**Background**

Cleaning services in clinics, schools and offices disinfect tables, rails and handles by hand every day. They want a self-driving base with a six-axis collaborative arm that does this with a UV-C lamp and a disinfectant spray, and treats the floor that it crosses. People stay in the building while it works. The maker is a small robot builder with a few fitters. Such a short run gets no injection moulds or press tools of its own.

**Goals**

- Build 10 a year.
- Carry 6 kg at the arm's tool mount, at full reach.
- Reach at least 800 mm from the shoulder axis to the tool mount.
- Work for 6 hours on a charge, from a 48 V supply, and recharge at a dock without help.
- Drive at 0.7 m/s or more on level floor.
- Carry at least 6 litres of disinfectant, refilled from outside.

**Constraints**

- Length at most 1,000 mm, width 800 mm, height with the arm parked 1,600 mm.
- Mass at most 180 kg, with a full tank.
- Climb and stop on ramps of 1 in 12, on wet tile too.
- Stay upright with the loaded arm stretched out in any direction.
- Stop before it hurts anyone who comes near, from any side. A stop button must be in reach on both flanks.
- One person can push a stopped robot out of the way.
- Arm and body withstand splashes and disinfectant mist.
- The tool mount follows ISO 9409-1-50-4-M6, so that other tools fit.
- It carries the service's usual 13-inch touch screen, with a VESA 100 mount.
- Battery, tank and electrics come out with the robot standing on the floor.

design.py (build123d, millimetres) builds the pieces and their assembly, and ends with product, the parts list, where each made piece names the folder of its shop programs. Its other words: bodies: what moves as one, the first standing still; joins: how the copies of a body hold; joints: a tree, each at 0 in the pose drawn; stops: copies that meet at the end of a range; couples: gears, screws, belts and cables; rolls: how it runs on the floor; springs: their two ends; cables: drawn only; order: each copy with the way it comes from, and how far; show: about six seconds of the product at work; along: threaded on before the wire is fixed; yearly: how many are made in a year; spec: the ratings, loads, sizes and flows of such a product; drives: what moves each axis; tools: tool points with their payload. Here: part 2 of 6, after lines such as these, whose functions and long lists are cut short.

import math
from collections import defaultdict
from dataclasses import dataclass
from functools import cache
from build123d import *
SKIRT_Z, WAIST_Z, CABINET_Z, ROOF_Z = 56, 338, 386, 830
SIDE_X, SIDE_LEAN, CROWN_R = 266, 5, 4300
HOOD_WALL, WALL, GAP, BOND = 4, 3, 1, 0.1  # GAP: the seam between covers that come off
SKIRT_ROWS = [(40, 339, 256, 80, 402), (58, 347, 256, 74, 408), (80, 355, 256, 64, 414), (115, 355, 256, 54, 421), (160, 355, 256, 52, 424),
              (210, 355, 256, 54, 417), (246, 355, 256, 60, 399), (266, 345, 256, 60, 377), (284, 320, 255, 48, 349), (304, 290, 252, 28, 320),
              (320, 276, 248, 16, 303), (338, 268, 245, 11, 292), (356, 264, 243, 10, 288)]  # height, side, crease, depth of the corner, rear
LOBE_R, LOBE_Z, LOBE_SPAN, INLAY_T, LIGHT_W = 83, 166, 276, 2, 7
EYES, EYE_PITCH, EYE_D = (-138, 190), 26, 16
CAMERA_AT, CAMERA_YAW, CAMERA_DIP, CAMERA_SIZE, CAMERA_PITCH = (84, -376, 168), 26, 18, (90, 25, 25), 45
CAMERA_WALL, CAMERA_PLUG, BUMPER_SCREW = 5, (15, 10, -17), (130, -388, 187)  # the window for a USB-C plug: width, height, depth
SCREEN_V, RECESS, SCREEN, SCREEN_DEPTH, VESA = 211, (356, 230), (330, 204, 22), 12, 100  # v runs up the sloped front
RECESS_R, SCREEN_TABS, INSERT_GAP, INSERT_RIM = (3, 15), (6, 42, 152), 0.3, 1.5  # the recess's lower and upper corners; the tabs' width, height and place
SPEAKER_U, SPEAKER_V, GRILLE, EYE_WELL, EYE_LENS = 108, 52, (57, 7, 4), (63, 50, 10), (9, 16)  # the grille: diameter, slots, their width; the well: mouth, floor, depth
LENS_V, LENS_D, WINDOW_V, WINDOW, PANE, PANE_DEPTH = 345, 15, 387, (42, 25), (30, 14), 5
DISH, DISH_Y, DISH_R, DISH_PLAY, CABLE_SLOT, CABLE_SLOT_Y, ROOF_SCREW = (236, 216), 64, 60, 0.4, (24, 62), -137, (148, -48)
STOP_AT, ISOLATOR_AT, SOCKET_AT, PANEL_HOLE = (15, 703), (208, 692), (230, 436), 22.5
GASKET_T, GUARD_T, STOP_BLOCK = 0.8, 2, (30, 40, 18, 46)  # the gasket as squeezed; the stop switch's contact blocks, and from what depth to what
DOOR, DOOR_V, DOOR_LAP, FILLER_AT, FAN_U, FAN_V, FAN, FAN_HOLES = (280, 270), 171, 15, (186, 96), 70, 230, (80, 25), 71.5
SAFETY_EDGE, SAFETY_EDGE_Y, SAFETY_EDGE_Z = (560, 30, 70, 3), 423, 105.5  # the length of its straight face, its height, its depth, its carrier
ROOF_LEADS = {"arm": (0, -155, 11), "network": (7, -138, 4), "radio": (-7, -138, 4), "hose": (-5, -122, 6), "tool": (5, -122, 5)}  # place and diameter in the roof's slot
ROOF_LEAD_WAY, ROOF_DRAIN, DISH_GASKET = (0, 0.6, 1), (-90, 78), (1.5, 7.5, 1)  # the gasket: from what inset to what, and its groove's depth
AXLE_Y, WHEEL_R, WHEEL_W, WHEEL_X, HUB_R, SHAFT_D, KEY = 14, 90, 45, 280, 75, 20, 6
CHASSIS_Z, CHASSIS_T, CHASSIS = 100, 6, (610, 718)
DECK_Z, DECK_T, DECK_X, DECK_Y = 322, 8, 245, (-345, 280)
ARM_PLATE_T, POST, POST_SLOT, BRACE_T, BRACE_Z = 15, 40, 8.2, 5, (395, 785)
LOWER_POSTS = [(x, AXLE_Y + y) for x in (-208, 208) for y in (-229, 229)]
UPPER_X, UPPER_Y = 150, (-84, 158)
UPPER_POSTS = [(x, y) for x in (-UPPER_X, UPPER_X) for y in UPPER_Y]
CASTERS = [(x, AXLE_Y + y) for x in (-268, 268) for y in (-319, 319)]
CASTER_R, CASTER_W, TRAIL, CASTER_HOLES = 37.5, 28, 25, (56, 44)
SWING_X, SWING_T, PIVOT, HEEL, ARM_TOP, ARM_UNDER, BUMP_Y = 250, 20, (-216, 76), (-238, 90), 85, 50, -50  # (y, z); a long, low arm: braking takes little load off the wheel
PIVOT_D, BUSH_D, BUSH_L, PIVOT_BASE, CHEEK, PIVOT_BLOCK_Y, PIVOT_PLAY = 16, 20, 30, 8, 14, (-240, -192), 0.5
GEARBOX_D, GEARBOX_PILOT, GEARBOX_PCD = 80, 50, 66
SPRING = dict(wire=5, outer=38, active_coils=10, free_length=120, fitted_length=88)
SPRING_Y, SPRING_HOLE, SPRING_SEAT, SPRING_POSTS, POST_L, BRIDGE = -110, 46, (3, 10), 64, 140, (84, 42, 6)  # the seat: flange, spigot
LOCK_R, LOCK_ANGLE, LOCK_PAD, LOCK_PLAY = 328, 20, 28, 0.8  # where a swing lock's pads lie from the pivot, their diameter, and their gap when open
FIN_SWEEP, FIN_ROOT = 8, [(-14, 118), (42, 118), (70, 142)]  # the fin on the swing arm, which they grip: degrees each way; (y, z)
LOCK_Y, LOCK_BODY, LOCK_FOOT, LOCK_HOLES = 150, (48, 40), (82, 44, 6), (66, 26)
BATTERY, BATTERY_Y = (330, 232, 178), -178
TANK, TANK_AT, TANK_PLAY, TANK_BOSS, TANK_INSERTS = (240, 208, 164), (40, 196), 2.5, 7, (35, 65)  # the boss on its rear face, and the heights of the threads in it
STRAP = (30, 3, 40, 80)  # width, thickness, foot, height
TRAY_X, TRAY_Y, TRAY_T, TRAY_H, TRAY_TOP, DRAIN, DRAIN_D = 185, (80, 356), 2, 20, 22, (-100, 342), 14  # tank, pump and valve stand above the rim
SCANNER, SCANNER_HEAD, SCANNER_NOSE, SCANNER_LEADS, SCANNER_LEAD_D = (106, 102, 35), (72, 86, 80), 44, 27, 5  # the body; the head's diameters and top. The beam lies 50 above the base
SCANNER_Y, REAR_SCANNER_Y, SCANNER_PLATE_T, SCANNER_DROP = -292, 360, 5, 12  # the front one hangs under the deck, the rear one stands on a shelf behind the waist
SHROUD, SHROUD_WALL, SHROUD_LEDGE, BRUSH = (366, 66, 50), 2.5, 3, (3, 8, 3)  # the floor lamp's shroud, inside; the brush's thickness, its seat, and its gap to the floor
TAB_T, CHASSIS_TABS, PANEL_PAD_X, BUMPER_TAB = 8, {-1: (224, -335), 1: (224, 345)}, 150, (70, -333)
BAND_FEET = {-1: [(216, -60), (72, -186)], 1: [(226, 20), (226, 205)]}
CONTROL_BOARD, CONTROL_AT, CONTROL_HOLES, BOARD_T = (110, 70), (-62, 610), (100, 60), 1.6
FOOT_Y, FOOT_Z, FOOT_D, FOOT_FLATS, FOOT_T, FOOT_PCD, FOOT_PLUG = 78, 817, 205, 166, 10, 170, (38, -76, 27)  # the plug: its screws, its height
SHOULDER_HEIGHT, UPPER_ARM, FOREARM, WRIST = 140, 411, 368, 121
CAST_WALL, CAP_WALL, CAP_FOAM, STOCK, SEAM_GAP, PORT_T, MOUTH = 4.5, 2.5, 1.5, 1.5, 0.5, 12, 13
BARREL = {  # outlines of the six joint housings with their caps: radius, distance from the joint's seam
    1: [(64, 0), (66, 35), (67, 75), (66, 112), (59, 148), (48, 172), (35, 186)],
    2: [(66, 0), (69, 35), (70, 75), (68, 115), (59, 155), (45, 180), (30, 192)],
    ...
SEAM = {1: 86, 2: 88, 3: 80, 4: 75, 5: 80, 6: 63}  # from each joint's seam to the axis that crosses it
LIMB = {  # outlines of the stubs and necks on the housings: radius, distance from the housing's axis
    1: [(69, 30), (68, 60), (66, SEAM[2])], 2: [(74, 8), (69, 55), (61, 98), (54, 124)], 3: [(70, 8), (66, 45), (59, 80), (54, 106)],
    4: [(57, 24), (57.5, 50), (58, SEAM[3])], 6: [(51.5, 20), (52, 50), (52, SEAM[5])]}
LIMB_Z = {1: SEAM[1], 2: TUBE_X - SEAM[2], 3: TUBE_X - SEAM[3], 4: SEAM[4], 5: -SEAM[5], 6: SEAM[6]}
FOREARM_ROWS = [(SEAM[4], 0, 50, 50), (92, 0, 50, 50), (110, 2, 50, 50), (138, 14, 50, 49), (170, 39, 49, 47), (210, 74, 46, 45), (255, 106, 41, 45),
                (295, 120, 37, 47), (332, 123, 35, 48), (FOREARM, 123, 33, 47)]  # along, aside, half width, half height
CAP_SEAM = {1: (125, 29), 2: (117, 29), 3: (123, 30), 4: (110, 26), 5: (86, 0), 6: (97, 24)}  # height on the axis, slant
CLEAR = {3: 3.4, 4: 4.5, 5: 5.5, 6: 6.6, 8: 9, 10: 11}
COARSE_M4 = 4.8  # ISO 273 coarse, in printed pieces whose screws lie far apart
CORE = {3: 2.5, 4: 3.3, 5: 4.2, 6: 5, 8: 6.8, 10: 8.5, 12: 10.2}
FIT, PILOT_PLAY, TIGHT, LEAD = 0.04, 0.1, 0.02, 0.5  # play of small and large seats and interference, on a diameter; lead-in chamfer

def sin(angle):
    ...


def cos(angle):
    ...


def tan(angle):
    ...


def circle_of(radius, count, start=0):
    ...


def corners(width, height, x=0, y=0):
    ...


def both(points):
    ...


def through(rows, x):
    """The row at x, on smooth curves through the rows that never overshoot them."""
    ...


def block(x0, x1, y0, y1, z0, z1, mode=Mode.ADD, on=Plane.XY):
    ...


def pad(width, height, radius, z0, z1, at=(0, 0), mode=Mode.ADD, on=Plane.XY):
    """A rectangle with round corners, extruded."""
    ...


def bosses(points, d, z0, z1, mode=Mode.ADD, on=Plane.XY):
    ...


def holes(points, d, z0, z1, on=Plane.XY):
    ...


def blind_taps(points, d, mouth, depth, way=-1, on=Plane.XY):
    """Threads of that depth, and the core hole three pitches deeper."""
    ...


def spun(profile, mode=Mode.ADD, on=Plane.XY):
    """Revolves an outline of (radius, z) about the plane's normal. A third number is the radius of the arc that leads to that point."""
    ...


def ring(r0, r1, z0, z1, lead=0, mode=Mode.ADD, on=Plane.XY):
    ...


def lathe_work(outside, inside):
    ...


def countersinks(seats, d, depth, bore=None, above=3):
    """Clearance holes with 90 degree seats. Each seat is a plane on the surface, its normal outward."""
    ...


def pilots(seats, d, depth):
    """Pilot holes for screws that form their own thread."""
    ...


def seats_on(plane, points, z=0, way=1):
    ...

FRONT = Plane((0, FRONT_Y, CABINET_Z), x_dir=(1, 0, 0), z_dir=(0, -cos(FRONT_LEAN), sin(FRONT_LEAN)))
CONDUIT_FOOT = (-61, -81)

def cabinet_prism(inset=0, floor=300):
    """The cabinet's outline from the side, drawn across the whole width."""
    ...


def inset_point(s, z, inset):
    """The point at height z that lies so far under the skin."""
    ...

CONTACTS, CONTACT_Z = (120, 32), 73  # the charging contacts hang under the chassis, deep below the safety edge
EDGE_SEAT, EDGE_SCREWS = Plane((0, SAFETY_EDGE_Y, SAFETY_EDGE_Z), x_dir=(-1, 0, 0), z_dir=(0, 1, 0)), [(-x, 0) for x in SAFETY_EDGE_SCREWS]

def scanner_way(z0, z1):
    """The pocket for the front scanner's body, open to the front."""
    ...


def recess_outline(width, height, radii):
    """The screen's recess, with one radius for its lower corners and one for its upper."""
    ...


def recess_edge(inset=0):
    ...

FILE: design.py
def dish_band(outer, inner, z0, z1):
    """A band under the dish, between two insets from its edge."""
    with BuildPart() as band:
        for inset, mode in ((outer, Mode.ADD), (inner, Mode.SUBTRACT)):
            pad(DISH[0] - 2 * inset, DISH[1] - 2 * inset - 1, DISH_R - inset, z0, z1, (0, DISH_Y - DISH_PLAY), mode)
    return band.part


@cache
def make_dish_gasket():
    """Foam at its free thickness, between the dish and the arm plate."""
    return dish_band(DISH_GASKET[0] + 0.5, DISH_GASKET[1] - 0.5, 0, CAP_FOAM)


@cache
def make_dish():
    """The sunken part of the roof round the arm's foot. What runs into it leaves by a hose to the drip tray."""
    under = ROOF_Z - HOOD_WALL - BOND / 2
    with BuildPart() as dish:
        pad(DISH[0] - 2 * DISH_PLAY, DISH[1] - 4 * DISH_PLAY, DISH_R, FOOT_Z, ROOF_Z + 1, (0, DISH_Y - DISH_PLAY))
        add(cabinet_prism(), mode=Mode.INTERSECT)
        pad(2 * ROOF_SCREW[0] + 24, 200, 12, under - 3, under, (0, 22))
        bosses(both([ROOF_SCREW]), 16, FOOT_Z, under)
        bosses([CONDUIT_FOOT], 14, FOOT_Z, under)
        for z, inset in ((FOOT_Z + WALL, 24), (ROOF_Z + 0.5, 1.5)):
            with BuildSketch(Plane((0, DISH_Y, z))):
                RectangleRounded(DISH[0] - 2 * inset, DISH[1] - 2 * inset, DISH_R - inset)
        loft(mode=Mode.SUBTRACT)
        with BuildSketch(Plane((0, FOOT_Y, FOOT_Z - 1))):
            Circle(FOOT_D / 2 + 1)
            Rectangle(FOOT_FLATS + 2, FOOT_FLATS + 2, mode=Mode.INTERSECT)
        extrude(amount=20, mode=Mode.SUBTRACT)
        holes([*both([ROOF_SCREW]), CONDUIT_FOOT], CLEAR[4], FOOT_Z - 1, ROOF_Z)
        add(dish_band(*DISH_GASKET[:2], FOOT_Z, FOOT_Z + DISH_GASKET[2]), mode=Mode.SUBTRACT)
        pad(16, 10, 4.9, FOOT_Z - 1, ROOF_Z, (ROOF_DRAIN[0] + 3, ROOF_DRAIN[1]), Mode.SUBTRACT)
    return dish.part


BRACKET_HOLES, SPEAKER_EARS = corners(366, 90, 0, SCREEN_V), both([(SPEAKER_U - 36, SPEAKER_V), (SPEAKER_U + 36, SPEAKER_V)])
SCREEN_BACK, SPEAKER_SEAT = -SCREEN_DEPTH - SCREEN[2], -14


@cache
def make_bezel():
    """The screen's recess and the lower camera's well, built in the plane of the front; behind the hood it also carries the speakers."""
    (mouth, floor, depth), eye, speakers = EYE_WELL, Plane((0, SPEAKER_V, 0)), both([(SPEAKER_U, SPEAKER_V)])
    with BuildPart() as bezel:
        extrude(recess_edge(INSERT_GAP), amount=SCREEN_DEPTH, dir=(0, 0, -1))
        pad(382, 318, 10, -HOOD_WALL - WALL, -HOOD_WALL - BOND / 2, (0, 174))
        bosses(BRACKET_HOLES, 11, SCREEN_BACK, -HOOD_WALL - 1)
        bosses([*speakers, (0, SPEAKER_V)], 66, SPEAKER_SEAT, -HOOD_WALL - 1)
        bosses([(0, 0)], mouth - 2 * INSERT_GAP, -HOOD_WALL - 1, 0, on=eye)
        bosses(SPEAKER_EARS, 11, SPEAKER_SEAT, -HOOD_WALL - 1)
        opening = recess_outline(SCREEN[0] - 10, SCREEN[1] - 10, (1, 1.5)).moved(Pos(0, 0, 2 - SCREEN_DEPTH))
        loft([opening, recess_edge(INSERT_RIM)], mode=Mode.SUBTRACT)
        extrude(opening, amount=3, dir=(0, 0, -1), mode=Mode.SUBTRACT)
        spun([(0, SPEAKER_SEAT), (floor / 2, SPEAKER_SEAT), (floor / 2, -depth), (mouth / 2 - INSERT_RIM, 0), (0, 0)], Mode.SUBTRACT, eye)
        holes(speakers, GRILLE[0], SPEAKER_SEAT - 1, 0)
        pilots(seats_on(Plane.XY, BRACKET_HOLES, SCREEN_BACK, -1), 3.5, 14)
        holes(SPEAKER_EARS, 0.78 * 3.5, SPEAKER_SEAT - 1, 0)
    return bezel.part


WINDOW_SEAT = Plane(FRONT.location * Pos(0, WINDOW_V))
FRAME_BACK = -HOOD_WALL - 4


@cache
def make_window_frame():
    """The thermal camera's bevelled window, where the hood begins to bend; a piece of its own"""
    local = WINDOW_SEAT.location.inverse()
    with BuildPart() as frame:
        pad(WINDOW[0] + 16, WINDOW[1] + 8, 6, FRAME_BACK, 0)
        add(local * cabinet_prism(HOOD_WALL + BOND / 2), mode=Mode.INTERSECT)
        pad(WINDOW[0] - 2 * INSERT_GAP, WINDOW[1] - 2 * INSERT_GAP, 5 - INSERT_GAP, FRAME_BACK, 0)
        add(local * cabinet_prism(), mode=Mode.INTERSECT)
        for z, size, radius in ((-PANE_DEPTH, PANE, 1), (0, [side - 2 * INSERT_RIM for side in WINDOW], 5 - INSERT_RIM)):
            with BuildSketch(Plane.XY.offset(z)):
                RectangleRounded(*size, radius)
        loft(mode=Mode.SUBTRACT)
        pad(*PANE, 1, FRAME_BACK, -PANE_DEPTH, mode=Mode.SUBTRACT)
    return frame.part


@cache
def make_screen_bracket():
    with BuildPart() as bracket:
        pad(382, 120, 8, 0, 2, (0, SCREEN_V))
        holes([*BRACKET_HOLES, *corners(VESA, VESA, 0, SCREEN_V)], CLEAR[4], 0, 2)  # VESA 100
        for u in (-118, 118):
            pad(90, 70, 10, 0, 2, (u, SCREEN_V), Mode.SUBTRACT)
    return bracket.part


# ---- Frame, running gear and equipment
FLOOR, DECK_TOP, PLATE_Z = CHASSIS_Z + CHASSIS_T, DECK_Z + DECK_T, FOOT_Z - ARM_PLATE_T
BRACE_Y, BRACE_HALF = sum(UPPER_Y) / 2, (UPPER_Y[1] - UPPER_Y[0]) / 2
BRACE_SCREWS = corners(2 * BRACE_HALF, BRACE_Z[1] - BRACE_Z[0] - 30, 0, sum(BRACE_Z) / 2)
MOUNTS = {"chassis": Plane.XY.offset(FLOOR), "tray": Plane.XY.offset(FLOOR + TRAY_TOP), "belly": Plane((0, 0, CHASSIS_Z), x_dir=(-1, 0, 0), z_dir=(0, 0, -1)),
          "deck": Plane.XY.offset(DECK_TOP), **{side: Plane((side * (UPPER_X + POST / 2 + BRACE_T), BRACE_Y, 0), x_dir=(0, side, 0), z_dir=(side, 0, 0)) for side in (-1, 1)}}
EAR, EAR_T, LAMP_LEAD = 14, 3.5, -100
UNITS = {  # mount, place on it, turn, length, width, height, thread and count of its screws
    "Battery": ("chassis", (0, BATTERY_Y), 0, *BATTERY, 6, 4),
    "Charge diodes": ("chassis", (0, AXLE_Y), 90, 60, 44, 24, 4, 2),
    "Pump": ("tray", (-128, 232), -90, 120, 56, 62, 4, 2),
    "Spray valve": ("tray", (-138, 108), 0, 44, 30, 58, 4, 2),
    "Floor lamp": ("belly", (0, 296), 0, 330, 64, 28, 4, 4),
    "Arm controller": ("deck", (0, 50), 90, 320, 226, 170, 6, 4),
    "Inertial sensor": ("deck", (0, -160), 0, 36, 32, 16, 4, 2),
    "Tilt switch": ("deck", (85, -148), 0, 36, 26, 20, 4, 2),
    "Auxiliary fuse": ("deck", (160, 220), 90, 40, 28, 24, 4, 2),
    "Computer": (-1, (0, 600), 0, 170, 110, 48, 4, 4),
    "Wheel driver": (-1, (0, 470), 0, 150, 90, 36, 4, 4),
    "Safety relay": (1, (68, 608), 0, 96, 64, 44, 4, 2),
    "Converter 24 V": (1, (-60, 522), 0, 80, 54, 32, 4, 2),
    "Converter 12 V": (1, (60, 522), 0, 80, 54, 32, 4, 2),
    "Contactor": (1, (-52, 452), 0, 54, 46, 52, 4, 2),
    "Main fuse": (1, (52, 452), 0, 60, 30, 26, 4, 2)}
TRAY_EARS, STRAP_AT, STRAP_HOLES = [(TRAY_X - 9, y) for y in (112, 204)], (TANK_AT[0], TANK_AT[1] + TANK[1] / 2 + TANK_BOSS), [(0, 16), (0, 34)]
STRAP_SCREWS = [(STRAP_AT[0] + x, STRAP_AT[1] + y) for x, y in STRAP_HOLES]
CONTACT_SCREWS, BELLY_HOLES = both([(45, 348)]), both([(204, 300)])
SCANNER_Z, SCANNER_SCREWS, SCANNER_HANGERS, SHELF_SCREWS = DECK_Z - SCANNER_DROP, corners(80, 60, 0, 10), corners(136, 26, 0, -27), corners(76, 28, 0, 105)  # from the scanner's axis
SCANNER_SEAT, SHELF_SEAT = Plane((0, SCANNER_Y, SCANNER_Z - SCANNER_PLATE_T)), Plane((0, REAR_SCANNER_Y, DECK_TOP), x_dir=(-1, 0, 0), z_dir=(0, 0, 1))
TANK_NECK, TANK_PORTS, COUPLING_L = (0, 30), {"fill": (-96, 132), "overflow": (-60, 144), "outlet": (-96, 22)}, 18  # the couplings are on its rear face: x, z
DECK_WAYS = {"Side grommet": ((38, 150, 12), both([(196, 104)])), "Front grommet": ((80, 34, 12), [(0, -204)])}  # the opening's width, length and corner, and its places
HOSE_HOLE, HOSE_WAY, ROUND_WAY = (-176, 203), 28, 20  # all hoses pass the deck here, away from the 48 V leads
PROP_W, PROP_Z, PROP_FOOT = 56, BRACE_Z[1] - 9, 6
PIVOT_X = SWING_X + SWING_T / 2
PIVOT_SCREWS = corners(BUSH_L + 2 * PIVOT_PLAY + CHEEK, 34, 0, PIVOT[0])
POST_HOLES, LOCK_SCREWS = both([(SPRING_POSTS / 2, 0)]), corners(*LOCK_HOLES, 0, LOCK_Y)


def unit_plane(name):
    mount, at, turn = UNITS[name][:3]
    return Plane(MOUNTS[mount].location * Pos(*at) * Rot(0, 0, turn))


def unit_ears(name):
    length, width, _, _, count = UNITS[name][3:]
    return corners(length + EAR + 2, width - 16)[::4 // count]


def unit_taps(*mounts, plane=Plane.XY):
    """The threads that the units on those mounts need: x, y, diameter."""
    return [(*tuple(plane.to_local_coords(unit_plane(name).from_local_coords(p)))[:2], unit[6]) for name, unit in UNITS.items() if unit[0] in mounts for p in unit_ears(name)]


CHASSIS_TAPS = [*unit_taps("chassis", "tray", "belly"), *((*p, 6) for c in CASTERS for p in corners(*CASTER_HOLES, *c)), *((*p, 8) for p in both([(PIVOT_X + x, SPRING_Y) for x, _ in POST_HOLES])),
                *((*p, 6) for p in both([(PIVOT_X + x, y) for x, y in LOCK_SCREWS])), *((*p, 4) for p in [*both(CHASSIS_TABS.values()), *TRAY_EARS, *CONTACT_SCREWS, *STRAP_SCREWS])]
DECK_TAPS = [*unit_taps("deck"), *((*p, 4) for p in both([*BAND_FEET[-1], *BAND_FEET[1]])),
             *((x, SCANNER_Y + y, 4) for x, y in SCANNER_HANGERS), *((x, REAR_SCANNER_Y - y, 4) for x, y in SHELF_SCREWS)]
FOOT_BOLTS = circle_of(FOOT_PCD / 2, 4, 45)
FOOT_PINS = [(-77, 30), (77, -30)]
ARM_PLATE_TAPS = [*((x, FOOT_Y + y, 8) for x, y in FOOT_BOLTS), (*ROOF_DRAIN, 8), *((*p, 4) for p in [*both([ROOF_SCREW]), CONDUIT_FOOT])]


def through_taps(taps, thickness):
    for d in {tap[2] for tap in taps}:
        holes([tap[:2] for tap in taps if tap[2] == d], d, 0, thickness)


@cache
def make_chassis():
    with BuildPart() as plate:
        with BuildSketch() as outline:
            with Locations((0, AXLE_Y)):
                Rectangle(*CHASSIS)
            with Locations(both([(245, AXLE_Y)])):
                Rectangle(400, GEARBOX_D + 16, mode=Mode.SUBTRACT)
            with Locations(both([(SWING_X + 20, AXLE_Y)])):
                Rectangle(100, 2 * (AXLE_Y - BUMP_Y), mode=Mode.SUBTRACT)
            with Locations(both([(WHEEL_X + 47, AXLE_Y)])):
                Rectangle(100, 2 * WHEEL_R + 10, mode=Mode.SUBTRACT)
            fillet(outline.vertices(), 6)
        extrude(amount=CHASSIS_T)
        through_taps(CHASSIS_TAPS, CHASSIS_T)
        holes(LOWER_POSTS, CLEAR[8], 0, CHASSIS_T)
        holes(both([(PIVOT_X + x, y) for x, y in PIVOT_SCREWS]), CLEAR[6], 0, CHASSIS_T)
        holes(both([(PIVOT_X, SPRING_Y)]), SPRING_HOLE, 0, CHASSIS_T)
        holes(BELLY_HOLES, ROUND_WAY, 0, CHASSIS_T)
        holes([DRAIN], DRAIN_D + 2, 0, CHASSIS_T)
    return plate.part


@cache
def make_deck():
    with BuildPart() as plate:
        pad(2 * DECK_X, DECK_Y[1] - DECK_Y[0], 12, 0, DECK_T, (0, sum(DECK_Y) / 2))
        for opening, spots in DECK_WAYS.values():
            for at in spots:
                pad(*opening, 0, DECK_T, at, Mode.SUBTRACT)
        holes([HOSE_HOLE], HOSE_WAY, 0, DECK_T)
        scanner_way(0, DECK_T)
        through_taps(DECK_TAPS, DECK_T)
        holes(UPPER_POSTS, CLEAR[8], 0, DECK_T)
        countersinks(seats_on(Plane.XY, LOWER_POSTS, DECK_T), 8, DECK_T)
    return plate.part


@cache
def make_scanner_plate():
    """It hangs on four pillars under the deck. With the front panel off, it is let down by 18 and drawn out forward with the scanner."""
    with BuildPart() as plate:
        pad(156, 102, 6, 0, SCANNER_PLATE_T, (0, 1))
        holes(SCANNER_HANGERS, CLEAR[4], 0, SCANNER_PLATE_T)
        countersinks(seats_on(Plane.XY, SCANNER_SCREWS, 0, -1), 4, SCANNER_PLATE_T)
    return plate.part


@cache
def make_scanner_shelf():
    """It reaches from the deck out under the waist, so that the rear scanner sees past both corners of the cabinet."""
    with BuildPart() as shelf:
        pad(SCANNER[0], 174, 6, 0, SCANNER_PLATE_T, (0, 87 - SCANNER_NOSE))
        countersinks([*seats_on(Plane.XY, SCANNER_SCREWS, 0, -1), *seats_on(Plane.XY, SHELF_SCREWS, SCANNER_PLATE_T)], 4, SCANNER_PLATE_T)
    return shelf.part


@cache
def make_arm_plate():
    """It has no open hole: it is the floor of the roof's dish."""
    with BuildPart() as plate:
        pad(2 * UPPER_X + POST + 4, 2 * BRACE_HALF + POST + 4, 8, 0, ARM_PLATE_T, (0, BRACE_Y))
        through_taps(ARM_PLATE_TAPS, ARM_PLATE_T)
        holes([(x, FOOT_Y + y) for x, y in FOOT_PINS], 6 - TIGHT, 0, ARM_PLATE_T)
        countersinks(seats_on(Plane.XY, UPPER_POSTS, ARM_PLATE_T), 8, ARM_PLATE_T)
    return plate.part


CONTROL_SCREWS, PROP_SCREWS = corners(*CONTROL_HOLES, *CONTROL_AT), both([(PROP_W / 2 - 9, PROP_Z)])
BRACE_WINDOW, BRACE_WINDOW_Z = (170, 76), 716


def brace_taps(side):
    return [*unit_taps(side, plane=MOUNTS[side]), *((*p, 3) for p in CONTROL_SCREWS if side > 0), *((side * (STOP_AT[0] - BRACE_Y) + u, v, 4) for u, v in PROP_SCREWS)]


@cache
def make_brace(side):
    """It braces two posts and carries the electrics of its side."""
    with BuildPart() as plate:
        pad(2 * BRACE_HALF + POST, BRACE_Z[1] - BRACE_Z[0], 6, 0, BRACE_T, (0, sum(BRACE_Z) / 2))
        pad(*BRACE_WINDOW, 14, 0, BRACE_T, (0, BRACE_WINDOW_Z), Mode.SUBTRACT)
        through_taps(brace_taps(side), BRACE_T)
        holes(BRACE_SCREWS, CLEAR[6], 0, BRACE_T)
    return plate.part


@cache
def make_stop_support():
    """It stands close behind a side cover, round the stop button, and takes a blow on it to the brace. Built in the brace's plane."""
    level, root = STOP_AT[1], BRACE_WINDOW_Z + BRACE_WINDOW[1] / 2

    def cover(z, behind):
        return z, SIDE_X - (z - CABINET_Z) * tan(SIDE_LEAN) - WALL - GAP - MOUNTS[1].origin.X - behind

    with BuildPart() as support:
        with BuildSketch(Plane.YZ):
            Polygon((root, 0), (BRACE_Z[1], 0), (BRACE_Z[1], PROP_FOOT), (PROP_Z - 7, PROP_FOOT), cover(level + 37, 0), cover(level - 35, 0), cover(level - 35, 8), cover(level + 28, 14), align=None)
        extrude(amount=PROP_W / 2, both=True)
        pad(STOP_BLOCK[0] + 8, STOP_BLOCK[1] + 14, 3, 20, 80, (0, level), Mode.SUBTRACT)
        holes(PROP_SCREWS, CLEAR[4], 0, PROP_FOOT)
    return support.part


def post_section():
    """Slotted profile 40 x 40, slot 8: its outline, and its four corner voids."""
    half, slot = POST / 2, POST_SLOT / 2
    side = [(half - 1.5, -half), (half, 1.5 - half), (half, -slot), (half - 4.3, -slot), (half - 4.3, -10), (half - 6.5, -10), (half - 12.2, -4.3)]
    side += [(x, -y) for x, y in side[:1:-1]]
    turns = ((1, 0), (0, 1), (-1, 0), (0, -1))
    return [(x * c - y * s, x * s + y * c) for c, s in turns for x, y in side], [corners(5, 5, x, y) for x, y in corners(30, 30)]


POST_THREAD, POST_LENGTHS = 22, {"Lower post": DECK_Z - FLOOR, "Upper post": PLATE_Z - DECK_TOP}


@cache
def make_post(length):
    outline, voids = post_section()
    with BuildPart() as post:
        with BuildSketch():
            Polygon(outline, align=None)
            for void in voids:
                Polygon(void, align=None, mode=Mode.SUBTRACT)
            Circle(CORE[8] / 2, mode=Mode.SUBTRACT)
        extrude(amount=length)
        holes([(0, 0)], 8, 0, POST_THREAD)
        holes([(0, 0)], 8, length - POST_THREAD, length)
    return post.part


GEARBOX_SCREWS = circle_of(GEARBOX_PCD / 2, 4, 45)


def from_pivot(radius, angle):
    return PIVOT[0] + radius * cos(angle), PIVOT[1] + radius * sin(angle)

@cache
def make_swing_arm():
    """Drawn in its own plane: x is the robot's y, y its height. Its heel stops the wheel's fall, its back the wheel's rise; its fin runs between the pads of the swing lock."""
    (heel, crown), (pivot, level) = HEEL, PIVOT
    with BuildPart() as arm:
        with BuildSketch() as outline:
            Polygon((heel, crown), (heel, level - 6), (pivot - 10, level - 16), (SPRING_Y, ARM_UNDER), (AXLE_Y, ARM_UNDER), (AXLE_Y, ARM_TOP), (pivot + 45, ARM_TOP), (pivot + 8, crown), align=None)
            with Locations((AXLE_Y, WHEEL_R)):
                Circle(GEARBOX_D / 2 + 4)
            with BuildLine():
                rim = [from_pivot(LOCK_R + LOCK_PAD / 2, LOCK_ANGLE + way * FIN_SWEEP) for way in (-1, 0, 1)]
                ThreePointArc(*rim)
                Polyline(rim[-1], from_pivot(LOCK_R - LOCK_PAD / 2, LOCK_ANGLE + FIN_SWEEP), *FIN_ROOT, rim[0])
            make_face()
            fillet([v for v in outline.vertices() if BUMP_Y < v.X < AXLE_Y or v.Y > CHASSIS_Z], 8)
        extrude(amount=SWING_T)
        holes([(AXLE_Y, WHEEL_R)], GEARBOX_PILOT, 0, SWING_T)
        holes([(AXLE_Y + x, WHEEL_R + y) for x, y in GEARBOX_SCREWS], CLEAR[6], 0, SWING_T)
        holes([PIVOT], BUSH_D, 0, SWING_T)
        blind_taps([(SPRING_Y, SWING_T / 2)], 5, -ARM_TOP, 12, 1, Plane.XZ)
    return arm.part


PIVOT_HALF, PIVOT_DROP = BUSH_L / 2 + PIVOT_PLAY + CHEEK, CHASSIS_Z - PIVOT[1]
PIVOT_H = PIVOT_DROP + 16


@cache
def make_pivot_block():
    """Drawn standing on its foot; it hangs under the chassis."""
    with BuildPart() as clevis:
        block(-PIVOT_HALF, PIVOT_HALF, *PIVOT_BLOCK_Y, 0, PIVOT_H)
        block(CHEEK - PIVOT_HALF, PIVOT_HALF - CHEEK, *PIVOT_BLOCK_Y, PIVOT_BASE, PIVOT_H, Mode.SUBTRACT)
        holes([(PIVOT[0], PIVOT_DROP)], PIVOT_D, 0, PIVOT_HALF, Plane.YZ)
        holes([(PIVOT[0], PIVOT_DROP)], 12, -PIVOT_HALF, 0, Plane.YZ)
        blind_taps(PIVOT_SCREWS, 6, 0, 12, 1)
    return clevis.part


def spring_seat_profile():
    (flange, spigot), r, inner = SPRING_SEAT, SPRING["outer"] / 2 + 0.5, SPRING["outer"] / 2 - SPRING["wire"] - 0.5
    return [(r, 0), (r, flange), (inner, flange), (inner, spigot - 1.5), (inner - 1.5, spigot)], [(CLEAR[5] / 2, 0), (CLEAR[5] / 2, spigot)]


@cache
def make_spring_seat():
    with BuildPart() as seat:
        lathe_work(*spring_seat_profile())
    return seat.part


@cache
def make_spring_bridge():
    """Two lock nuts draw it down the posts, and set the wheel's load."""
    with BuildPart() as bridge:
        pad(*BRIDGE[:2], 10, 0, BRIDGE[2])
        holes(POST_HOLES, CLEAR[8], 0, BRIDGE[2])
        holes([(0, 0)], 5, 0, BRIDGE[2])
    return bridge.part


HUB_WEB, KEY_TOP = (8, 33), 12.8


def wheel_hub_profile():
    rim, bore, (low, high) = HUB_R - BOND / 2, SHAFT_D / 2, HUB_WEB
    return ([(rim - 1, 0), (rim, 1), (rim, WHEEL_W - 1), (rim - 1, WHEEL_W)],
            [(HUB_R - 6, 0), (HUB_R - 10, low), (bore + LEAD, low), (bore, low + LEAD), (bore, high - LEAD), (bore + LEAD, high), (HUB_R - 12, high), (HUB_R - 6, WHEEL_W)])


@cache
def make_wheel_hub():
    with BuildPart() as hub:
        lathe_work(*wheel_hub_profile())
        block(0, KEY_TOP, -KEY / 2, KEY / 2, 0, WHEEL_W, Mode.SUBTRACT)  # keyway for a key DIN 6885 6 x 6
    return hub.part


@cache
def make_drip_tray():
    """It lies under tank, pump, valve and all hose joints, and drains through the chassis. The tank slides on its ribs between three guides."""
    (front, rear), (x, y), (width, length, _) = TRAY_Y, TANK_AT, TANK
    posts, half = [*TRAY_EARS, *STRAP_SCREWS, *(tap[:2] for tap in unit_taps("tray"))], width / 2 + TANK_PLAY
    with BuildPart() as tray:
        pad(2 * TRAY_X, rear - front, 12, 0, TRAY_H, (0, (front + rear) / 2))
        pad(2 * (TRAY_X - TRAY_T), rear - front - 2 * TRAY_T, 12 - TRAY_T, TRAY_T, TRAY_H, (0, (front + rear) / 2), Mode.SUBTRACT)
        for u in (-90, 0, 90):
            block(x + u - 2, x + u + 2, front + 1, y + length / 2 - 10, 0, TRAY_TOP)
        block(x - 60, x + 60, y - length / 2 - TANK_PLAY - 4, y - length / 2 - TANK_PLAY, 0, TRAY_TOP + 30)
        for way in (-1, 1):
            block(x + way * half, x + way * (half + 4), y - 80, y + 80, 0, TRAY_TOP + 26)
        bosses(posts, 13, 0, TRAY_TOP)
        for name in ("Pump", "Spray valve"):  # a rib under each, from ear to ear
            block(-UNITS[name][3] / 2, UNITS[name][3] / 2, -2, 2, -TRAY_TOP, 0, on=unit_plane(name).offset(-FLOOR))
        bosses([DRAIN], DRAIN_D, -36, 0)
        holes([DRAIN], DRAIN_D - 4, -36, TRAY_T)
        holes(posts, COARSE_M4, 0, TRAY_TOP)
    return tray.part


def shroud_band(inner, outer, z0, z1, mode=Mode.ADD):
    """A frame round the floor lamp, between two distances from the inside of the shroud's wall."""
    with BuildSketch(Plane.XY.offset(z0)) as frame:
        for grow, how in ((outer, Mode.ADD), (inner, Mode.SUBTRACT)):
            RectangleRounded(SHROUD[0] + 2 * grow, SHROUD[1] + 2 * grow, 4 + grow, mode=how)
    extrude(frame.sketch, amount=z1 - z0, mode=mode)


@cache
def make_lamp_shroud():
    """Drawn in the floor lamp's plane, z toward the floor. The lamp's own screws hold its two ledges, and its rim carries the brush."""
    (length, width, depth), (thickness, seat, _) = SHROUD, BRUSH
    with BuildPart() as shroud:
        shroud_band(0, SHROUD_WALL, 0.3, depth)
        shroud_band(-3, thickness + 1, depth - seat - 3, depth)
        shroud_band(-1 - BOND, thickness - 1 + BOND, depth - seat, depth, Mode.SUBTRACT)
        for way in (-1, 1):
            block(way * (UNITS["Floor lamp"][3] / 2 + GAP), way * (length / 2 + 1), -width / 2, width / 2, EAR_T, EAR_T + SHROUD_LEDGE)
        holes(unit_ears("Floor lamp"), COARSE_M4, 0, EAR_T + SHROUD_LEDGE)
        block(LAMP_LEAD - 3, LAMP_LEAD + 3, width / 2 - 1, width / 2 + 4, 0, 16, Mode.SUBTRACT)
    return shroud.part


@cache
def make_tank_strap():
    """An angle that ties the tank's rear face to the chassis, and is the grip to pull it out by."""
    width, t, foot, height = STRAP
    with BuildPart() as strap:
        with BuildSketch(Plane.YZ) as angle:
            Polygon((0, 0), (foot + t, 0), (foot + t, t), (t, t), (t, height), (0, height), align=None)
            fillet(angle.sketch_local.vertices().sort_by_distance((t, t, 0))[0], t)
            fillet(angle.sketch_local.vertices().sort_by_distance((0, 0, 0))[0], 2 * t)
        extrude(amount=width / 2, both=True)
        holes(STRAP_HOLES, CLEAR[4], 0, t)
        holes([(0, z) for z in TANK_INSERTS], CLEAR[6], -t, 0, Plane.XZ)  # wide, for the tank's tolerance
    return strap.part


@cache
def make_control_board():
    with BuildPart() as board:
        pad(*CONTROL_BOARD, 3, 0, BOARD_T)
        holes(corners(*CONTROL_HOLES), 3.2, 0, BOARD_T)
    return board.part


# ---- Bought parts of the base ----
@cache
def make_unit(name):
    """A cased unit with two mounting ears; its terminals lie along its +y and -y sides."""
    length, width, height, d = UNITS[name][3:7]
    with BuildPart() as unit:
        pad(length + 2 * EAR + 4, width, 3, 0, EAR_T)
        if name == "Pump":
            block(-length / 2, 44 - length / 2, -width / 2, width / 2, EAR_T, height)
            bosses([(0, height / 2 + 2)], 48, 44 - length / 2, length / 2, on=Plane.YZ)
            bosses([(20 - length / 2, v) for v in (-14, 14)], 8, height, height + 10)
        elif name in ("Contactor", "Spray valve"):
            pad(length, width, 4, EAR_T, height / 2)
            bosses([(0, 0)], width - 2, height / 2, height)
        else:
            pad(length, width, 4, EAR_T, height)
            for way in (-1, 1):
                block(-length * 0.35, length * 0.35, way * width / 2, way * (width / 2 - 3), height * 0.4, height * 0.75, Mode.SUBTRACT)
        if name in ("Computer", "Wheel driver", "Arm controller", "Converter 24 V", "Converter 12 V"):
            for k in range(-4, 5):
                block(k * length / 10 - length / 36, k * length / 10 + length / 36, -width / 2, width / 2, height - 5, height, Mode.SUBTRACT)
        if name == "Floor lamp":
            pad(length - 20, width - 24, 6, height - 2, height, mode=Mode.SUBTRACT)
        holes(unit_ears(name), CLEAR[d], 0, EAR_T)
    return unit.part


@cache
def make_tank():
    with BuildPart() as tank:
        Box(*TANK, align=(Align.CENTER, Align.CENTER, Align.MIN))
        fillet(tank.edges(), 14)
        offset(amount=-3, mode=Mode.SUBTRACT)
        bosses([TANK_NECK], 80, TANK[2] - 1, TANK[2] + 16)
        pad(STRAP[0], 56, 6, 1 - TANK[1] / 2, -TANK[1] / 2 - TANK_BOSS, (0, sum(TANK_INSERTS) / 2), on=Plane.XZ)
        holes([(0, z) for z in TANK_INSERTS], 5, -TANK[1] / 2 + 1, -TANK[1] / 2 - TANK_BOSS, Plane.XZ)
        bosses(TANK_PORTS.values(), 16, 1 - TANK[1] / 2, -TANK[1] / 2 - COUPLING_L, on=Plane.XZ)
        x, z = TANK_PORTS["outlet"]  # its inner pipe ends 4 above the tank's floor
        bosses([(x, z)], 8, 2 - TANK[1] / 2, 20 - TANK[1] / 2, on=Plane.XZ)
        bosses([(x, TANK[1] / 2 - 20)], 12, 7, z + 7)
    return tank.part


@cache
def make_hose_nipple():
    with BuildPart() as nipple:
        with BuildSketch():
            RegularPolygon(6, 6, major_radius=False)
        extrude(amount=5)
        spun([(0, -8), (4, -8), (4, 5), (3, 5), (3, 14), (3.5, 14), (2.8, 19), (0, 19)])
        holes([(0, 0)], 4.5, -8, 19)
    return nipple.part


@cache
def make_gear_motor():
    """z points to the wheel, from the face that is bolted to the swing arm."""
    with BuildPart() as case:
        spun([(13, -20), (13, 10), (GEARBOX_PILOT / 2 - 1, 10), (GEARBOX_PILOT / 2 - FIT / 2, 9), (GEARBOX_PILOT / 2 - FIT / 2, 0), (GEARBOX_D / 2, 0), (GEARBOX_D / 2, -66), (30, -72), (0, -72), (0, -20)])
        pad(60, 60, 8, -164, -72)
        bosses([(0, 0)], 56, -200, -164)
        block(-12, 12, 30, 42, -160, -130)
        holes(GEARBOX_SCREWS, 6, -14, 0)
    return case.part


HUB_SEAT = WHEEL_X - SWING_X + HUB_WEB[0]
SHAFT_END = WHEEL_X - SWING_X + HUB_WEB[1] - 0.5


@cache
def make_gear_motor_shaft():
    with BuildPart() as shaft:
        r = SHAFT_D / 2 - FIT / 4
        spun([(0, -19.9), (12.95, -19.9), (12.95, HUB_SEAT), (r, HUB_SEAT), (r, SHAFT_END - LEAD), (r - LEAD, SHAFT_END), (0, SHAFT_END)])
        block(0, KEY_TOP - 0.3, 0.01 - KEY / 2, KEY / 2 - 0.01, HUB_SEAT + 2, SHAFT_END - 2)
        holes([(0, 0)], 8, SHAFT_END - 19, SHAFT_END)
    return shaft.part


@cache
def make_tyre():
    with BuildPart() as tyre:
        ring(HUB_R, WHEEL_R, 0, WHEEL_W)
        fillet(tyre.edges().filter_by(GeomType.CIRCLE).sort_by(SortBy.RADIUS)[-2:], 6)
    return tyre.part


@cache
def make_caster_plate():
    with BuildPart() as plate:
        pad(CASTER_HOLES[0] + 16, CASTER_HOLES[1] + 16, 6, CHASSIS_Z - 4, CHASSIS_Z)
        spun([(0, 81), (9, 81), (9, 83.9), (6, 83.9), (6, 89), (23, 89), (23, CHASSIS_Z - 4), (0, CHASSIS_Z - 4)])
        holes(corners(*CASTER_HOLES), CLEAR[6], CHASSIS_Z - 4, CHASSIS_Z)
    return plate.part


@cache
def make_caster_fork():
    half = CASTER_W / 2 + 0.5
    with BuildPart() as fork:
        ring(6.05, 23, 84, 88.95)
        for x in (-half - 3, half):
            with BuildSketch(Plane.YZ.offset(x)):
                Polygon((-16, 85), (-TRAIL - 11, CASTER_R + 2), (-TRAIL - 7, CASTER_R - 9), (8 - TRAIL, CASTER_R - 9), (14, 85), align=None)
            extrude(amount=3, dir=(1, 0, 0))
        bosses([(-TRAIL, CASTER_R)], 10, -half - 5, half + 5, on=Plane.YZ)
    return fork.part


@cache
def make_caster_wheel():
    with BuildPart() as wheel:
        ring(5.04, CASTER_R, -CASTER_W / 2, CASTER_W / 2)
        fillet(wheel.edges().filter_by(GeomType.CIRCLE).sort_by(SortBy.RADIUS)[-2:], 5)
        for way in (-1, 1):
            ring(12, CASTER_R - 9, way * CASTER_W / 2, way * 6, mode=Mode.SUBTRACT)
    return wheel.part


@cache
def make_sleeve(bore, outside, length):
    """A bush, washer, spring or ring, standing on z = 0."""
    with BuildPart() as sleeve:
        ring(bore / 2, outside / 2, 0, length)
    return sleeve.part


def make_drive_spring():
    return make_sleeve(SPRING["outer"] - 2 * SPRING["wire"], SPRING["outer"], SPRING["fitted_length"])


@cache
def make_shoulder_screw(d, length, thread, thread_length):
    with BuildPart() as screw:
        r = d / 2 - FIT / 2
        spun([(0, 0.75 * d), (0.75 * d, 0.75 * d), (0.75 * d, 0), (r, 0), (r, -length), (thread / 2, -length), (thread / 2, -length - thread_length), (0, -length - thread_length)])
        hex_socket(d / 2, 0.75 * d, 0.4 * d)
    return screw.part


@cache
def make_slot_nut():
    """z = 0 is the face of the post."""
    with BuildPart() as nut:
        block(-6.5, 6.5, -10, 10, -8.6, -4.3)
        block(-3.9, 3.9, -10, 10, -4.3, -1)
        holes([(0, 0)], 6, -9, 0)
    return nut.part


@cache
def make_contact_block():
    with BuildPart() as body:
        block(-CONTACTS[0] / 2, CONTACTS[0] / 2, 338, 372, CHASSIS_Z - 6, CHASSIS_Z)
        block(-CONTACTS[0] / 2, CONTACTS[0] / 2, 360, 400, CONTACT_Z, CHASSIS_Z)
        block(-CONTACTS[0] / 2, CONTACTS[0] / 2, 360, 425, CONTACT_Z - CONTACTS[1] / 2, CONTACT_Z + CONTACTS[1] / 2)
        holes(CONTACT_SCREWS, CLEAR[4], CHASSIS_Z - 6, CHASSIS_Z)
    return body.part


@cache
def make_safety_edge():
    """Foam with a contact strip, on an aluminium carrier that is bent round both corners of the skirts."""
    (length, height, depth, carrier), top = SAFETY_EDGE, SAFETY_EDGE_Z + SAFETY_EDGE[1] / 2
    corner = [(SKIRT_ROWS[0][2], SAFETY_EDGE_Y), *(tuple(inset_point(s, top, -2))[:2] for s in (3.8, 3.6, 3.4, 3.3, 3.2))]
    with BuildPart() as edge:
        with BuildSketch(Plane.XY.offset(top - height)) as plan:
            with BuildLine():
                Spline(corner)
                Polyline(corner[-1], (corner[-1][0] + 2, corner[-1][1] + 2), (length / 2, SAFETY_EDGE_Y + depth), (0, SAFETY_EDGE_Y + depth), (0, SAFETY_EDGE_Y), corner[0])
            make_face()
            fillet(plan.vertices().group_by(Axis.Y)[-1].sort_by(Axis.X)[-1], 30)
        extrude(amount=height, dir=(0, 0, 1))
        holes(EDGE_SCREWS, CLEAR[4], 0, carrier, EDGE_SEAT)
        holes(EDGE_SCREWS, 11, carrier, depth, EDGE_SEAT)
        mirror(about=Plane.YZ)
    return edge.part


@cache
def make_lamp_brush():
    """Its dense black bristles are drawn as a wall"""
    thickness, seat, gap = BRUSH
    with BuildPart() as brush:
        shroud_band(-1, thickness - 1, SHROUD[2] - seat + BOND / 2, CHASSIS_Z - gap)
    return brush.part


@cache
def make_swing_lock():
    """A parking caliper on its foot, drawn open; x = 0 is the middle of the fin. A motor in its column draws the jaws shut through a self-locking screw."""
    (y, z), (width, length), gap = from_pivot(LOCK_R, LOCK_ANGLE), LOCK_BODY, SWING_T / 2 + LOCK_PLAY
    with BuildPart() as lock:
        pad(*LOCK_FOOT[:2], 4, FLOOR, FLOOR + LOCK_FOOT[2], (0, LOCK_Y))
        pad(width, length, 6, FLOOR, z + LOCK_PAD / 2 + 4, (0, LOCK_Y))
        with BuildSketch(Plane.YZ):
            with Locations(((y + LOCK_Y) / 2, z)):
                SlotCenterToCenter(LOCK_Y - y, LOCK_PAD + 2)
        extrude(amount=width / 2 - 1, both=True)
        block(-gap - 2, gap + 2, y - LOCK_PAD, LOCK_Y - length / 2, z - LOCK_PAD, z + LOCK_PAD, Mode.SUBTRACT)
        for way in (-1, 1):
            bosses([(y, z)], LOCK_PAD, way * gap, way * (gap + 2), on=Plane.YZ)
        holes(LOCK_SCREWS, CLEAR[6], FLOOR, FLOOR + LOCK_FOOT[2])
    return lock.part


@cache
def make_tile(width, height, radius, thickness):
    """A contact strip, a pane or a small flat unit, lying on z = 0."""
    with BuildPart() as tile:
        pad(width, height, radius, 0, thickness)
    return tile.part


@cache
def make_scanner():
    """z = 0 is its base, and the origin its axis; its leads leave the back."""
    (width, length, height), (neck, crown, top) = SCANNER, SCANNER_HEAD
    with BuildPart() as scanner:
        pad(width, length, 6, 0, height, (0, length / 2 - SCANNER_NOSE))
        spun([(0, height), (neck / 2, height), (crown / 2, top - 8), (crown / 2, top - 2), (crown / 2 - 2, top), (0, top)])
        holes(SCANNER_SCREWS, 4, 0, 10)
    return scanner.part


@cache
def make_depth_camera():
    length, height, depth = CAMERA_SIZE
    with BuildPart() as camera:
        pad(length, height, height / 2 - 0.3, -depth, 0)
        pad(length - 4, height - 4, height / 2 - 2.3, -1, 0, mode=Mode.SUBTRACT)
        holes(both([(CAMERA_PITCH / 2, 0)]), 3, -depth, 4 - depth)
        pad(9, 3.2, 1.5, length / 2 - 8, length / 2, (0, CAMERA_PLUG[2]), Mode.SUBTRACT, Plane.YZ)  # USB-C
    return camera.part


@cache
def make_camera_glass():
    length, height, _ = CAMERA_SIZE
    with BuildPart() as glass:
        pad(length - 4.1, height - 4.1, height / 2 - 2.3, -1, 0)
        holes([(-32, 0), (-8, 0), (17, 0), (32, 0)], 9, -0.4, 0)
    return glass.part


@cache
def make_screen():
    with BuildPart() as case:
        pad(*SCREEN[:2], 4, -SCREEN[2], 0)
        pad(SCREEN[0] - 34, SCREEN[1] - 36, 1, -1, 0, mode=Mode.SUBTRACT)
        for at in both([(SCREEN_TABS[2], 0)]):
            pad(*SCREEN_TABS[:2], 1, -1, 0.8, at)
        holes(corners(VESA, VESA), 4, -SCREEN[2], 8 - SCREEN[2])
    return case.part


@cache
def make_speaker():
    with BuildPart() as speaker:
        spun([(0, -7), (8, -9), (26, 0), (31, 0), (31, -3), (20, -14), (20, -26), (0, -26)])
        for x, _ in both([(36, 0)]):
            pad(14, 11, 3, -2, 0, (x - math.copysign(1.5, x), 0))
        holes(both([(36, 0)]), 3.8, -2, 0)
    return speaker.part


@cache
def make_round_camera(d, proud, flange, depth):
    """A lens barrel that stands proud of its flange, whose face is z = 0."""
    with BuildPart() as camera:
        spun([(0, proud - 1), (d / 4, proud - 1), (d / 4 + 1, proud), (d / 2, proud), (d / 2, 0), (flange / 2, 0), (flange / 2, -3), (d / 2, -3), (d / 2, -depth), (0, -depth)])
    return camera.part


@cache
def make_wide_camera():
    """A round, flat face with the lens near its top; its flange is z = 0."""
    (_, floor, depth), (lens, above) = EYE_WELL, EYE_LENS
    face = -depth - SPEAKER_SEAT
    with BuildPart() as camera:
        spun([(0, face), (floor / 2 - 0.2, face), (floor / 2 - 0.2, 0), (floor / 2 + 6, 0), (floor / 2 + 6, -3), (floor / 2, -3), (floor / 2, -22), (0, -22)])
        holes([(0, above)], lens, face - 1, face)
    return camera.part


@cache
def make_window_sensor():
    with BuildPart() as sensor:
        pad(WINDOW[0] + 10, WINDOW[1] - 3, 3, -12, 0)
        pad(PANE[0] - 0.6, PANE[1] - 0.6, 1, 0, -PANE_DEPTH - FRAME_BACK)
    return sensor.part


@cache
def make_sonar():
    with BuildPart() as sonar:
        pad(48, 24, 2, -8, 0)
        bosses(both([(EYE_PITCH / 2, 0)]), EYE_D - 0.6, 0, WALL + INLAY_T + 0.3)
    return sonar.part


@cache
def make_fan():
    size, depth = FAN
    with BuildPart() as fan:
        pad(size, size, 5, -depth, 0)
        ring(17, size / 2 - 2, -depth, 0, mode=Mode.SUBTRACT)
        with PolarLocations(27, 7):
            with Locations(Pos(0, 0, -depth / 2) * Rot(40, 0, 0)):
                Box(23, 17, 1.2)
        holes(corners(FAN_HOLES, FAN_HOLES), 4.3, -depth, 0)
    return fan.part


@cache
def make_stop_guard():
    with BuildPart() as guard:
        spun([(11.15, 0), (33, 0), (44, 14), (46, 34), (43.5, 34), (41.5, 15), (32, GUARD_T), (11.15, GUARD_T)])
        block(-29, 29, -50, 50, 0, 40, Mode.INTERSECT)
        pad(50, 80, 14, -40, 40, (0, 47), Mode.SUBTRACT, Plane.YZ)
    return guard.part


@cache
def make_panel_part(kind):
    """A fitting for a 22.5 hole; z = 0 is the face on which it bears."""
    heads = {"stop": [(14, 0), (14, 9), (9, 9), (9, 14), (20, 16), (20, 24), (14, 29), (10, 30), (9, 29), (0, 29)], "isolator": [(27, 0), (27, 4), (22, 9), (0, 9)], "socket": [(33, 0), (33, 5), (29, 10), (0, 12)],
             "filler": [(16, 0), (16, 4), (12, 4), (12, 14), (7, 14), (7, 2), (0, 2)], "button": [(15, 0), (15, 4), (13, 6), (11, 6), (11, 5), (0, 5.5)],
             "shrouded": [(17, 0), (17, 15), (16, 16), (13, 16), (13, 5), (10.5, 5), (10.5, 8), (0, 8)], "key": [(15, 0), (15, 4), (13, 6), (10, 6), (10, 15), (9, 16), (0, 16)]}
    with BuildPart() as fitting:
        spun([(0, -40), (10, -40), (10, -18), (11, -18), (11, 0), *heads[kind]])
        if kind == "isolator":
            pad(12, 50, 5, 9, 22)
        if kind == "key":
            block(-1.2, 1.2, -4.5, 4.5, 0, 16, Mode.SUBTRACT)
    return fitting.part


@cache
def make_stop_contacts():
    """The collar with its two contact blocks, which is clipped on the switch behind the cover."""
    width, height, near, far = STOP_BLOCK
    with BuildPart() as contacts:
        pad(width, height, 2, -far, -near)
        block(-0.5, 0.5, -height / 2, height / 2, -far, 3 - far, Mode.SUBTRACT)
        holes([(0, 0)], 20, -40, -near)
    return contacts.part


@cache
def make_panel_nut():
    with BuildPart() as nut:
        with BuildSketch():
            RegularPolygon(15.5, 6)
            Circle(11, mode=Mode.SUBTRACT)
        extrude(amount=5)
    return nut.part


@cache
def make_grommet(width, length, corner, plate):
    """For an opening of that size in a plate whose face is z = 0."""
    with BuildPart() as grommet:
        for grow, z0, z1, mode in ((3, 0, 2, Mode.ADD), (0, -plate, 0, Mode.ADD), (0.9, -plate - 2, -plate, Mode.ADD), (-2, -plate - 2, 2, Mode.SUBTRACT)):
            if 2 * corner < width:
                pad(width + 2 * grow, length + 2 * grow, corner + grow, z0, z1, mode=mode)
            else:
                bosses([(0, 0)], width + 2 * grow, z0, z1, mode)
    return grommet.part


@cache
def make_scanner_grommet():
    """Its membrane closes round the rear scanner's lead."""
    with BuildPart() as grommet:
        add(make_grommet(ROUND_WAY, ROUND_WAY, ROUND_WAY / 2, WALL))
        bosses([(0, 0)], ROUND_WAY - 2, -1, 1)
        holes([(0, 0)], SCANNER_LEAD_D, -1, 1)
    return grommet.part


def roof_lead(name):
    return Plane((*ROOF_LEADS[name][:2], ROOF_Z - HOOD_WALL), x_dir=(1, 0, 0), z_dir=ROOF_LEAD_WAY)


@cache
def make_roof_grommet():
    """A slit plug that fills the roof's slot and closes round each lead."""
    (width, length), under = CABLE_SLOT, ROOF_Z - HOOD_WALL
    with BuildPart() as plug:
        pad(width, length, width / 2 - 1, under, ROOF_Z, (0, CABLE_SLOT_Y))
        pad(width + 8, length + 8, width / 2 + 3, under - 3, under, (0, CABLE_SLOT_Y))
        for name, (_, _, d) in ROOF_LEADS.items():
            holes([(0, 0)], d, -12, 12, roof_lead(name))
    return plug.part


# ---- Screws and pins ----
HEADS = {3: (5.5, 2.5), 4: (7, 3), 5: (8.5, 4), 6: (10, 5), 8: (13, 6)}  # across the head, across the flats of the socket


def hex_socket(flats, top, depth):
    with BuildSketch(Plane.XY.offset(top)) as key:
        RegularPolygon(flats / 2, 6, major_radius=False)
    extrude(key.sketch, amount=-depth, mode=Mode.SUBTRACT)


@cache
def make_set_screw(d, length):
    with BuildPart() as screw:
        spun([(0, -length), (0.38 * d, -length), (d / 2, 0.12 * d - length), (d / 2, 0), (0, 0)])
        hex_socket(d / 2, 0, 2)
    return screw.part


@cache
def make_screw(kind, d, length):
    tip = [(0, -length), (0.39 * d, -length), (d / 2, 0.11 * d - length)]
    with BuildPart() as screw:
        if kind == "Cap screw":
            r = HEADS[d][0] / 2
            spun([*tip, (d / 2, 0), (r, 0), (r, 0.9 * d), (0.9 * r, d), (0, d)])
            hex_socket(HEADS[d][1], d, 0.55 * d)
        elif kind == "Button screw":
            spun([*tip, (d / 2, 0), (0.95 * d, 0), (0.95 * d, 0.08 * d), (0.39 * d, 0.55 * d, -1.1 * d), (0, 0.55 * d)])
            hex_socket(0.64 * d, 0.55 * d, 0.33 * d)
        elif kind == "Tapping screw":
            spun([(0, -length), (0.1 * d, -length), (d / 2, 0.8 * d - length), (d / 2, 0), (0.94 * d, 0), (0.94 * d, 0.48 * d), (0.62 * d, 0.83 * d), (0, 0.83 * d)])
            for x, y in ((0.5 * d, 0.1 * d), (0.1 * d, 0.5 * d)):
                block(-x, x, -y, y, 0.4 * d, d, Mode.SUBTRACT)
        else:
            spun([*tip, (d / 2, -0.62 * d), (1.12 * d, 0), (0, 0)])
            hex_socket(0.64 * d, 0, 0.42 * d)
    return screw.part


@cache
def make_nut(d, flats, height, collar=0):
    """The collar holds a lock nut's nylon ring."""
    with BuildPart() as nut:
        with BuildSketch():
            RegularPolygon(flats / 2, 6, major_radius=False)
        extrude(amount=height)
        spun([(0, 0), (flats / 2, 0), (0.6 * flats, 0.08 * flats), (0.6 * flats, height - 0.08 * flats), (flats / 2, height), (0, height)], Mode.INTERSECT)
        if collar:
            spun([(0, height), (0.47 * flats, height), (0.4 * flats, height + collar), (0, height + collar)])
        holes([(0, 0)], d, 0, height + collar)
    return nut.part


@cache
def make_rod(d, length):
    with BuildPart() as rod:
        spun([(0, -length), (d / 2 - 0.5, -length), (d / 2, 0.5 - length), (d / 2, -0.5), (d / 2 - 0.5, 0), (0, 0)])
    return rod.part


@cache
def make_pin(d, length):
    with BuildPart() as pin:
        spun([(0, 0), (d / 2 - 0.3, 0), (d / 2, 0.6), (d / 2, length - 0.6), (d / 2 - 0.3, length), (0, length)])
    return pin.part


@cache
def make_pillar(length, stud, d):
    with BuildPart() as pillar:
        with BuildSketch():
            RegularPolygon(d - 0.5, 6, major_radius=False, rotation=30)
        extrude(amount=length)
        bosses([(0, 0)], d, -stud, 0)
        holes([(0, 0)], d, length - 2 * d, length)
    return pillar.part


@cache
def make_o_ring(bore, cord):
    with BuildPart() as seal:
        Torus((bore + cord) / 2, cord / 2)
    return seal.part


# ---- Housings of the arm. Each is drawn on its joint: z from the seam to the cap, the stub or neck toward -x ----
def rim_holes(m):
    return circle_of(m.rim[0], m.rim[2], 180 / m.rim[2])


def bolt_holes(m):
    return circle_of(m.bolts[0], m.bolts[2], 30)


def limb_plane(joint):
    return Plane((0, 0, LIMB_Z[joint]), x_dir=(0, 0, 1), z_dir=(-1, 0, 0))


def reach(joint):
    return FOREARM - SEAM[4] if joint == 5 else LIMB[joint][-1][1]


def port_plane(joint):
    """The face on which the neighbouring link or the tube is fixed."""
    return limb_plane(joint).offset(reach(joint))


def cap_plane(joint):
    height, slant = CAP_SEAM[joint]
    return Plane((0, 0, height), x_dir=(cos(slant), 0, -sin(slant)), z_dir=(sin(slant), 0, cos(slant)))


@cache
def barrel_line(joint):
    return Edge.make_spline([Vector(p) for p in BARREL[joint]])


@cache
def barrel_radius(joint, z):
    return barrel_line(joint).find_intersection_points(Axis((0, z, 0), (1, 0, 0)))[0].X


def round_body(outline, inset, on, closed=0, shoulder=0):
    """A smooth body of revolution, drawn in by inset. It may be shorter at its far end, and have a round shoulder at its near one."""
    line = Edge.make_spline([Vector(p) for p in outline])
    if inset:
        points = [line @ (k / 12) + Vector(0, 0, 1).cross(line % (k / 12)) * inset for k in range(13)]
        line = Edge.make_spline(points)
    a, b = line @ 0, line @ 1
    with BuildPart() as body:
        with BuildSketch(Plane(on.origin, x_dir=on.x_dir, z_dir=-on.y_dir)):
            with BuildLine():
                add(line)
                if shoulder:
                    TangentArc(a, a - Vector(shoulder, shoulder), tangent=-(line % 0))
                    a -= Vector(shoulder, shoulder)
                top = outline[-1][1] - closed if closed else b.Y
                Polyline(b, (0, min(top, b.Y)), (0, a.Y), a)
            make_face()
        revolve(axis=Axis(on.origin, on.z_dir))
    return body.part


@cache
def barrel(joint, inset=0):
    return round_body(BARREL[joint], inset, Plane.XY, inset)

@cache
def limb(joint, inset=0):
    if joint != 5:
        return round_body(LIMB[joint], inset, limb_plane(joint), shoulder=7 - inset)
    rows = [FOREARM_ROWS[0][0] + (FOREARM - FOREARM_ROWS[0][0]) * k / 15 for k in range(16)]
    with BuildPart() as forearm:
        for along in rows:
            aside, width, height = through(FOREARM_ROWS, along)
            slope = (through(FOREARM_ROWS, along + 0.5)[0] - through(FOREARM_ROWS, along - 0.5)[0])
            with BuildSketch(Plane((along - FOREARM, 0, aside - SEAM[5]), x_dir=(0, 0, -1), z_dir=(-1, 0, 0))):
                add(Face(Wire([Edge.make_spline([Vector((width - inset * math.hypot(1, slope)) * cos(a), (height - inset) * sin(a)) for a in range(0, 360, 15)],
                                                periodic=True, parameters=list(range(25)))])))
        loft()
    return forearm.part
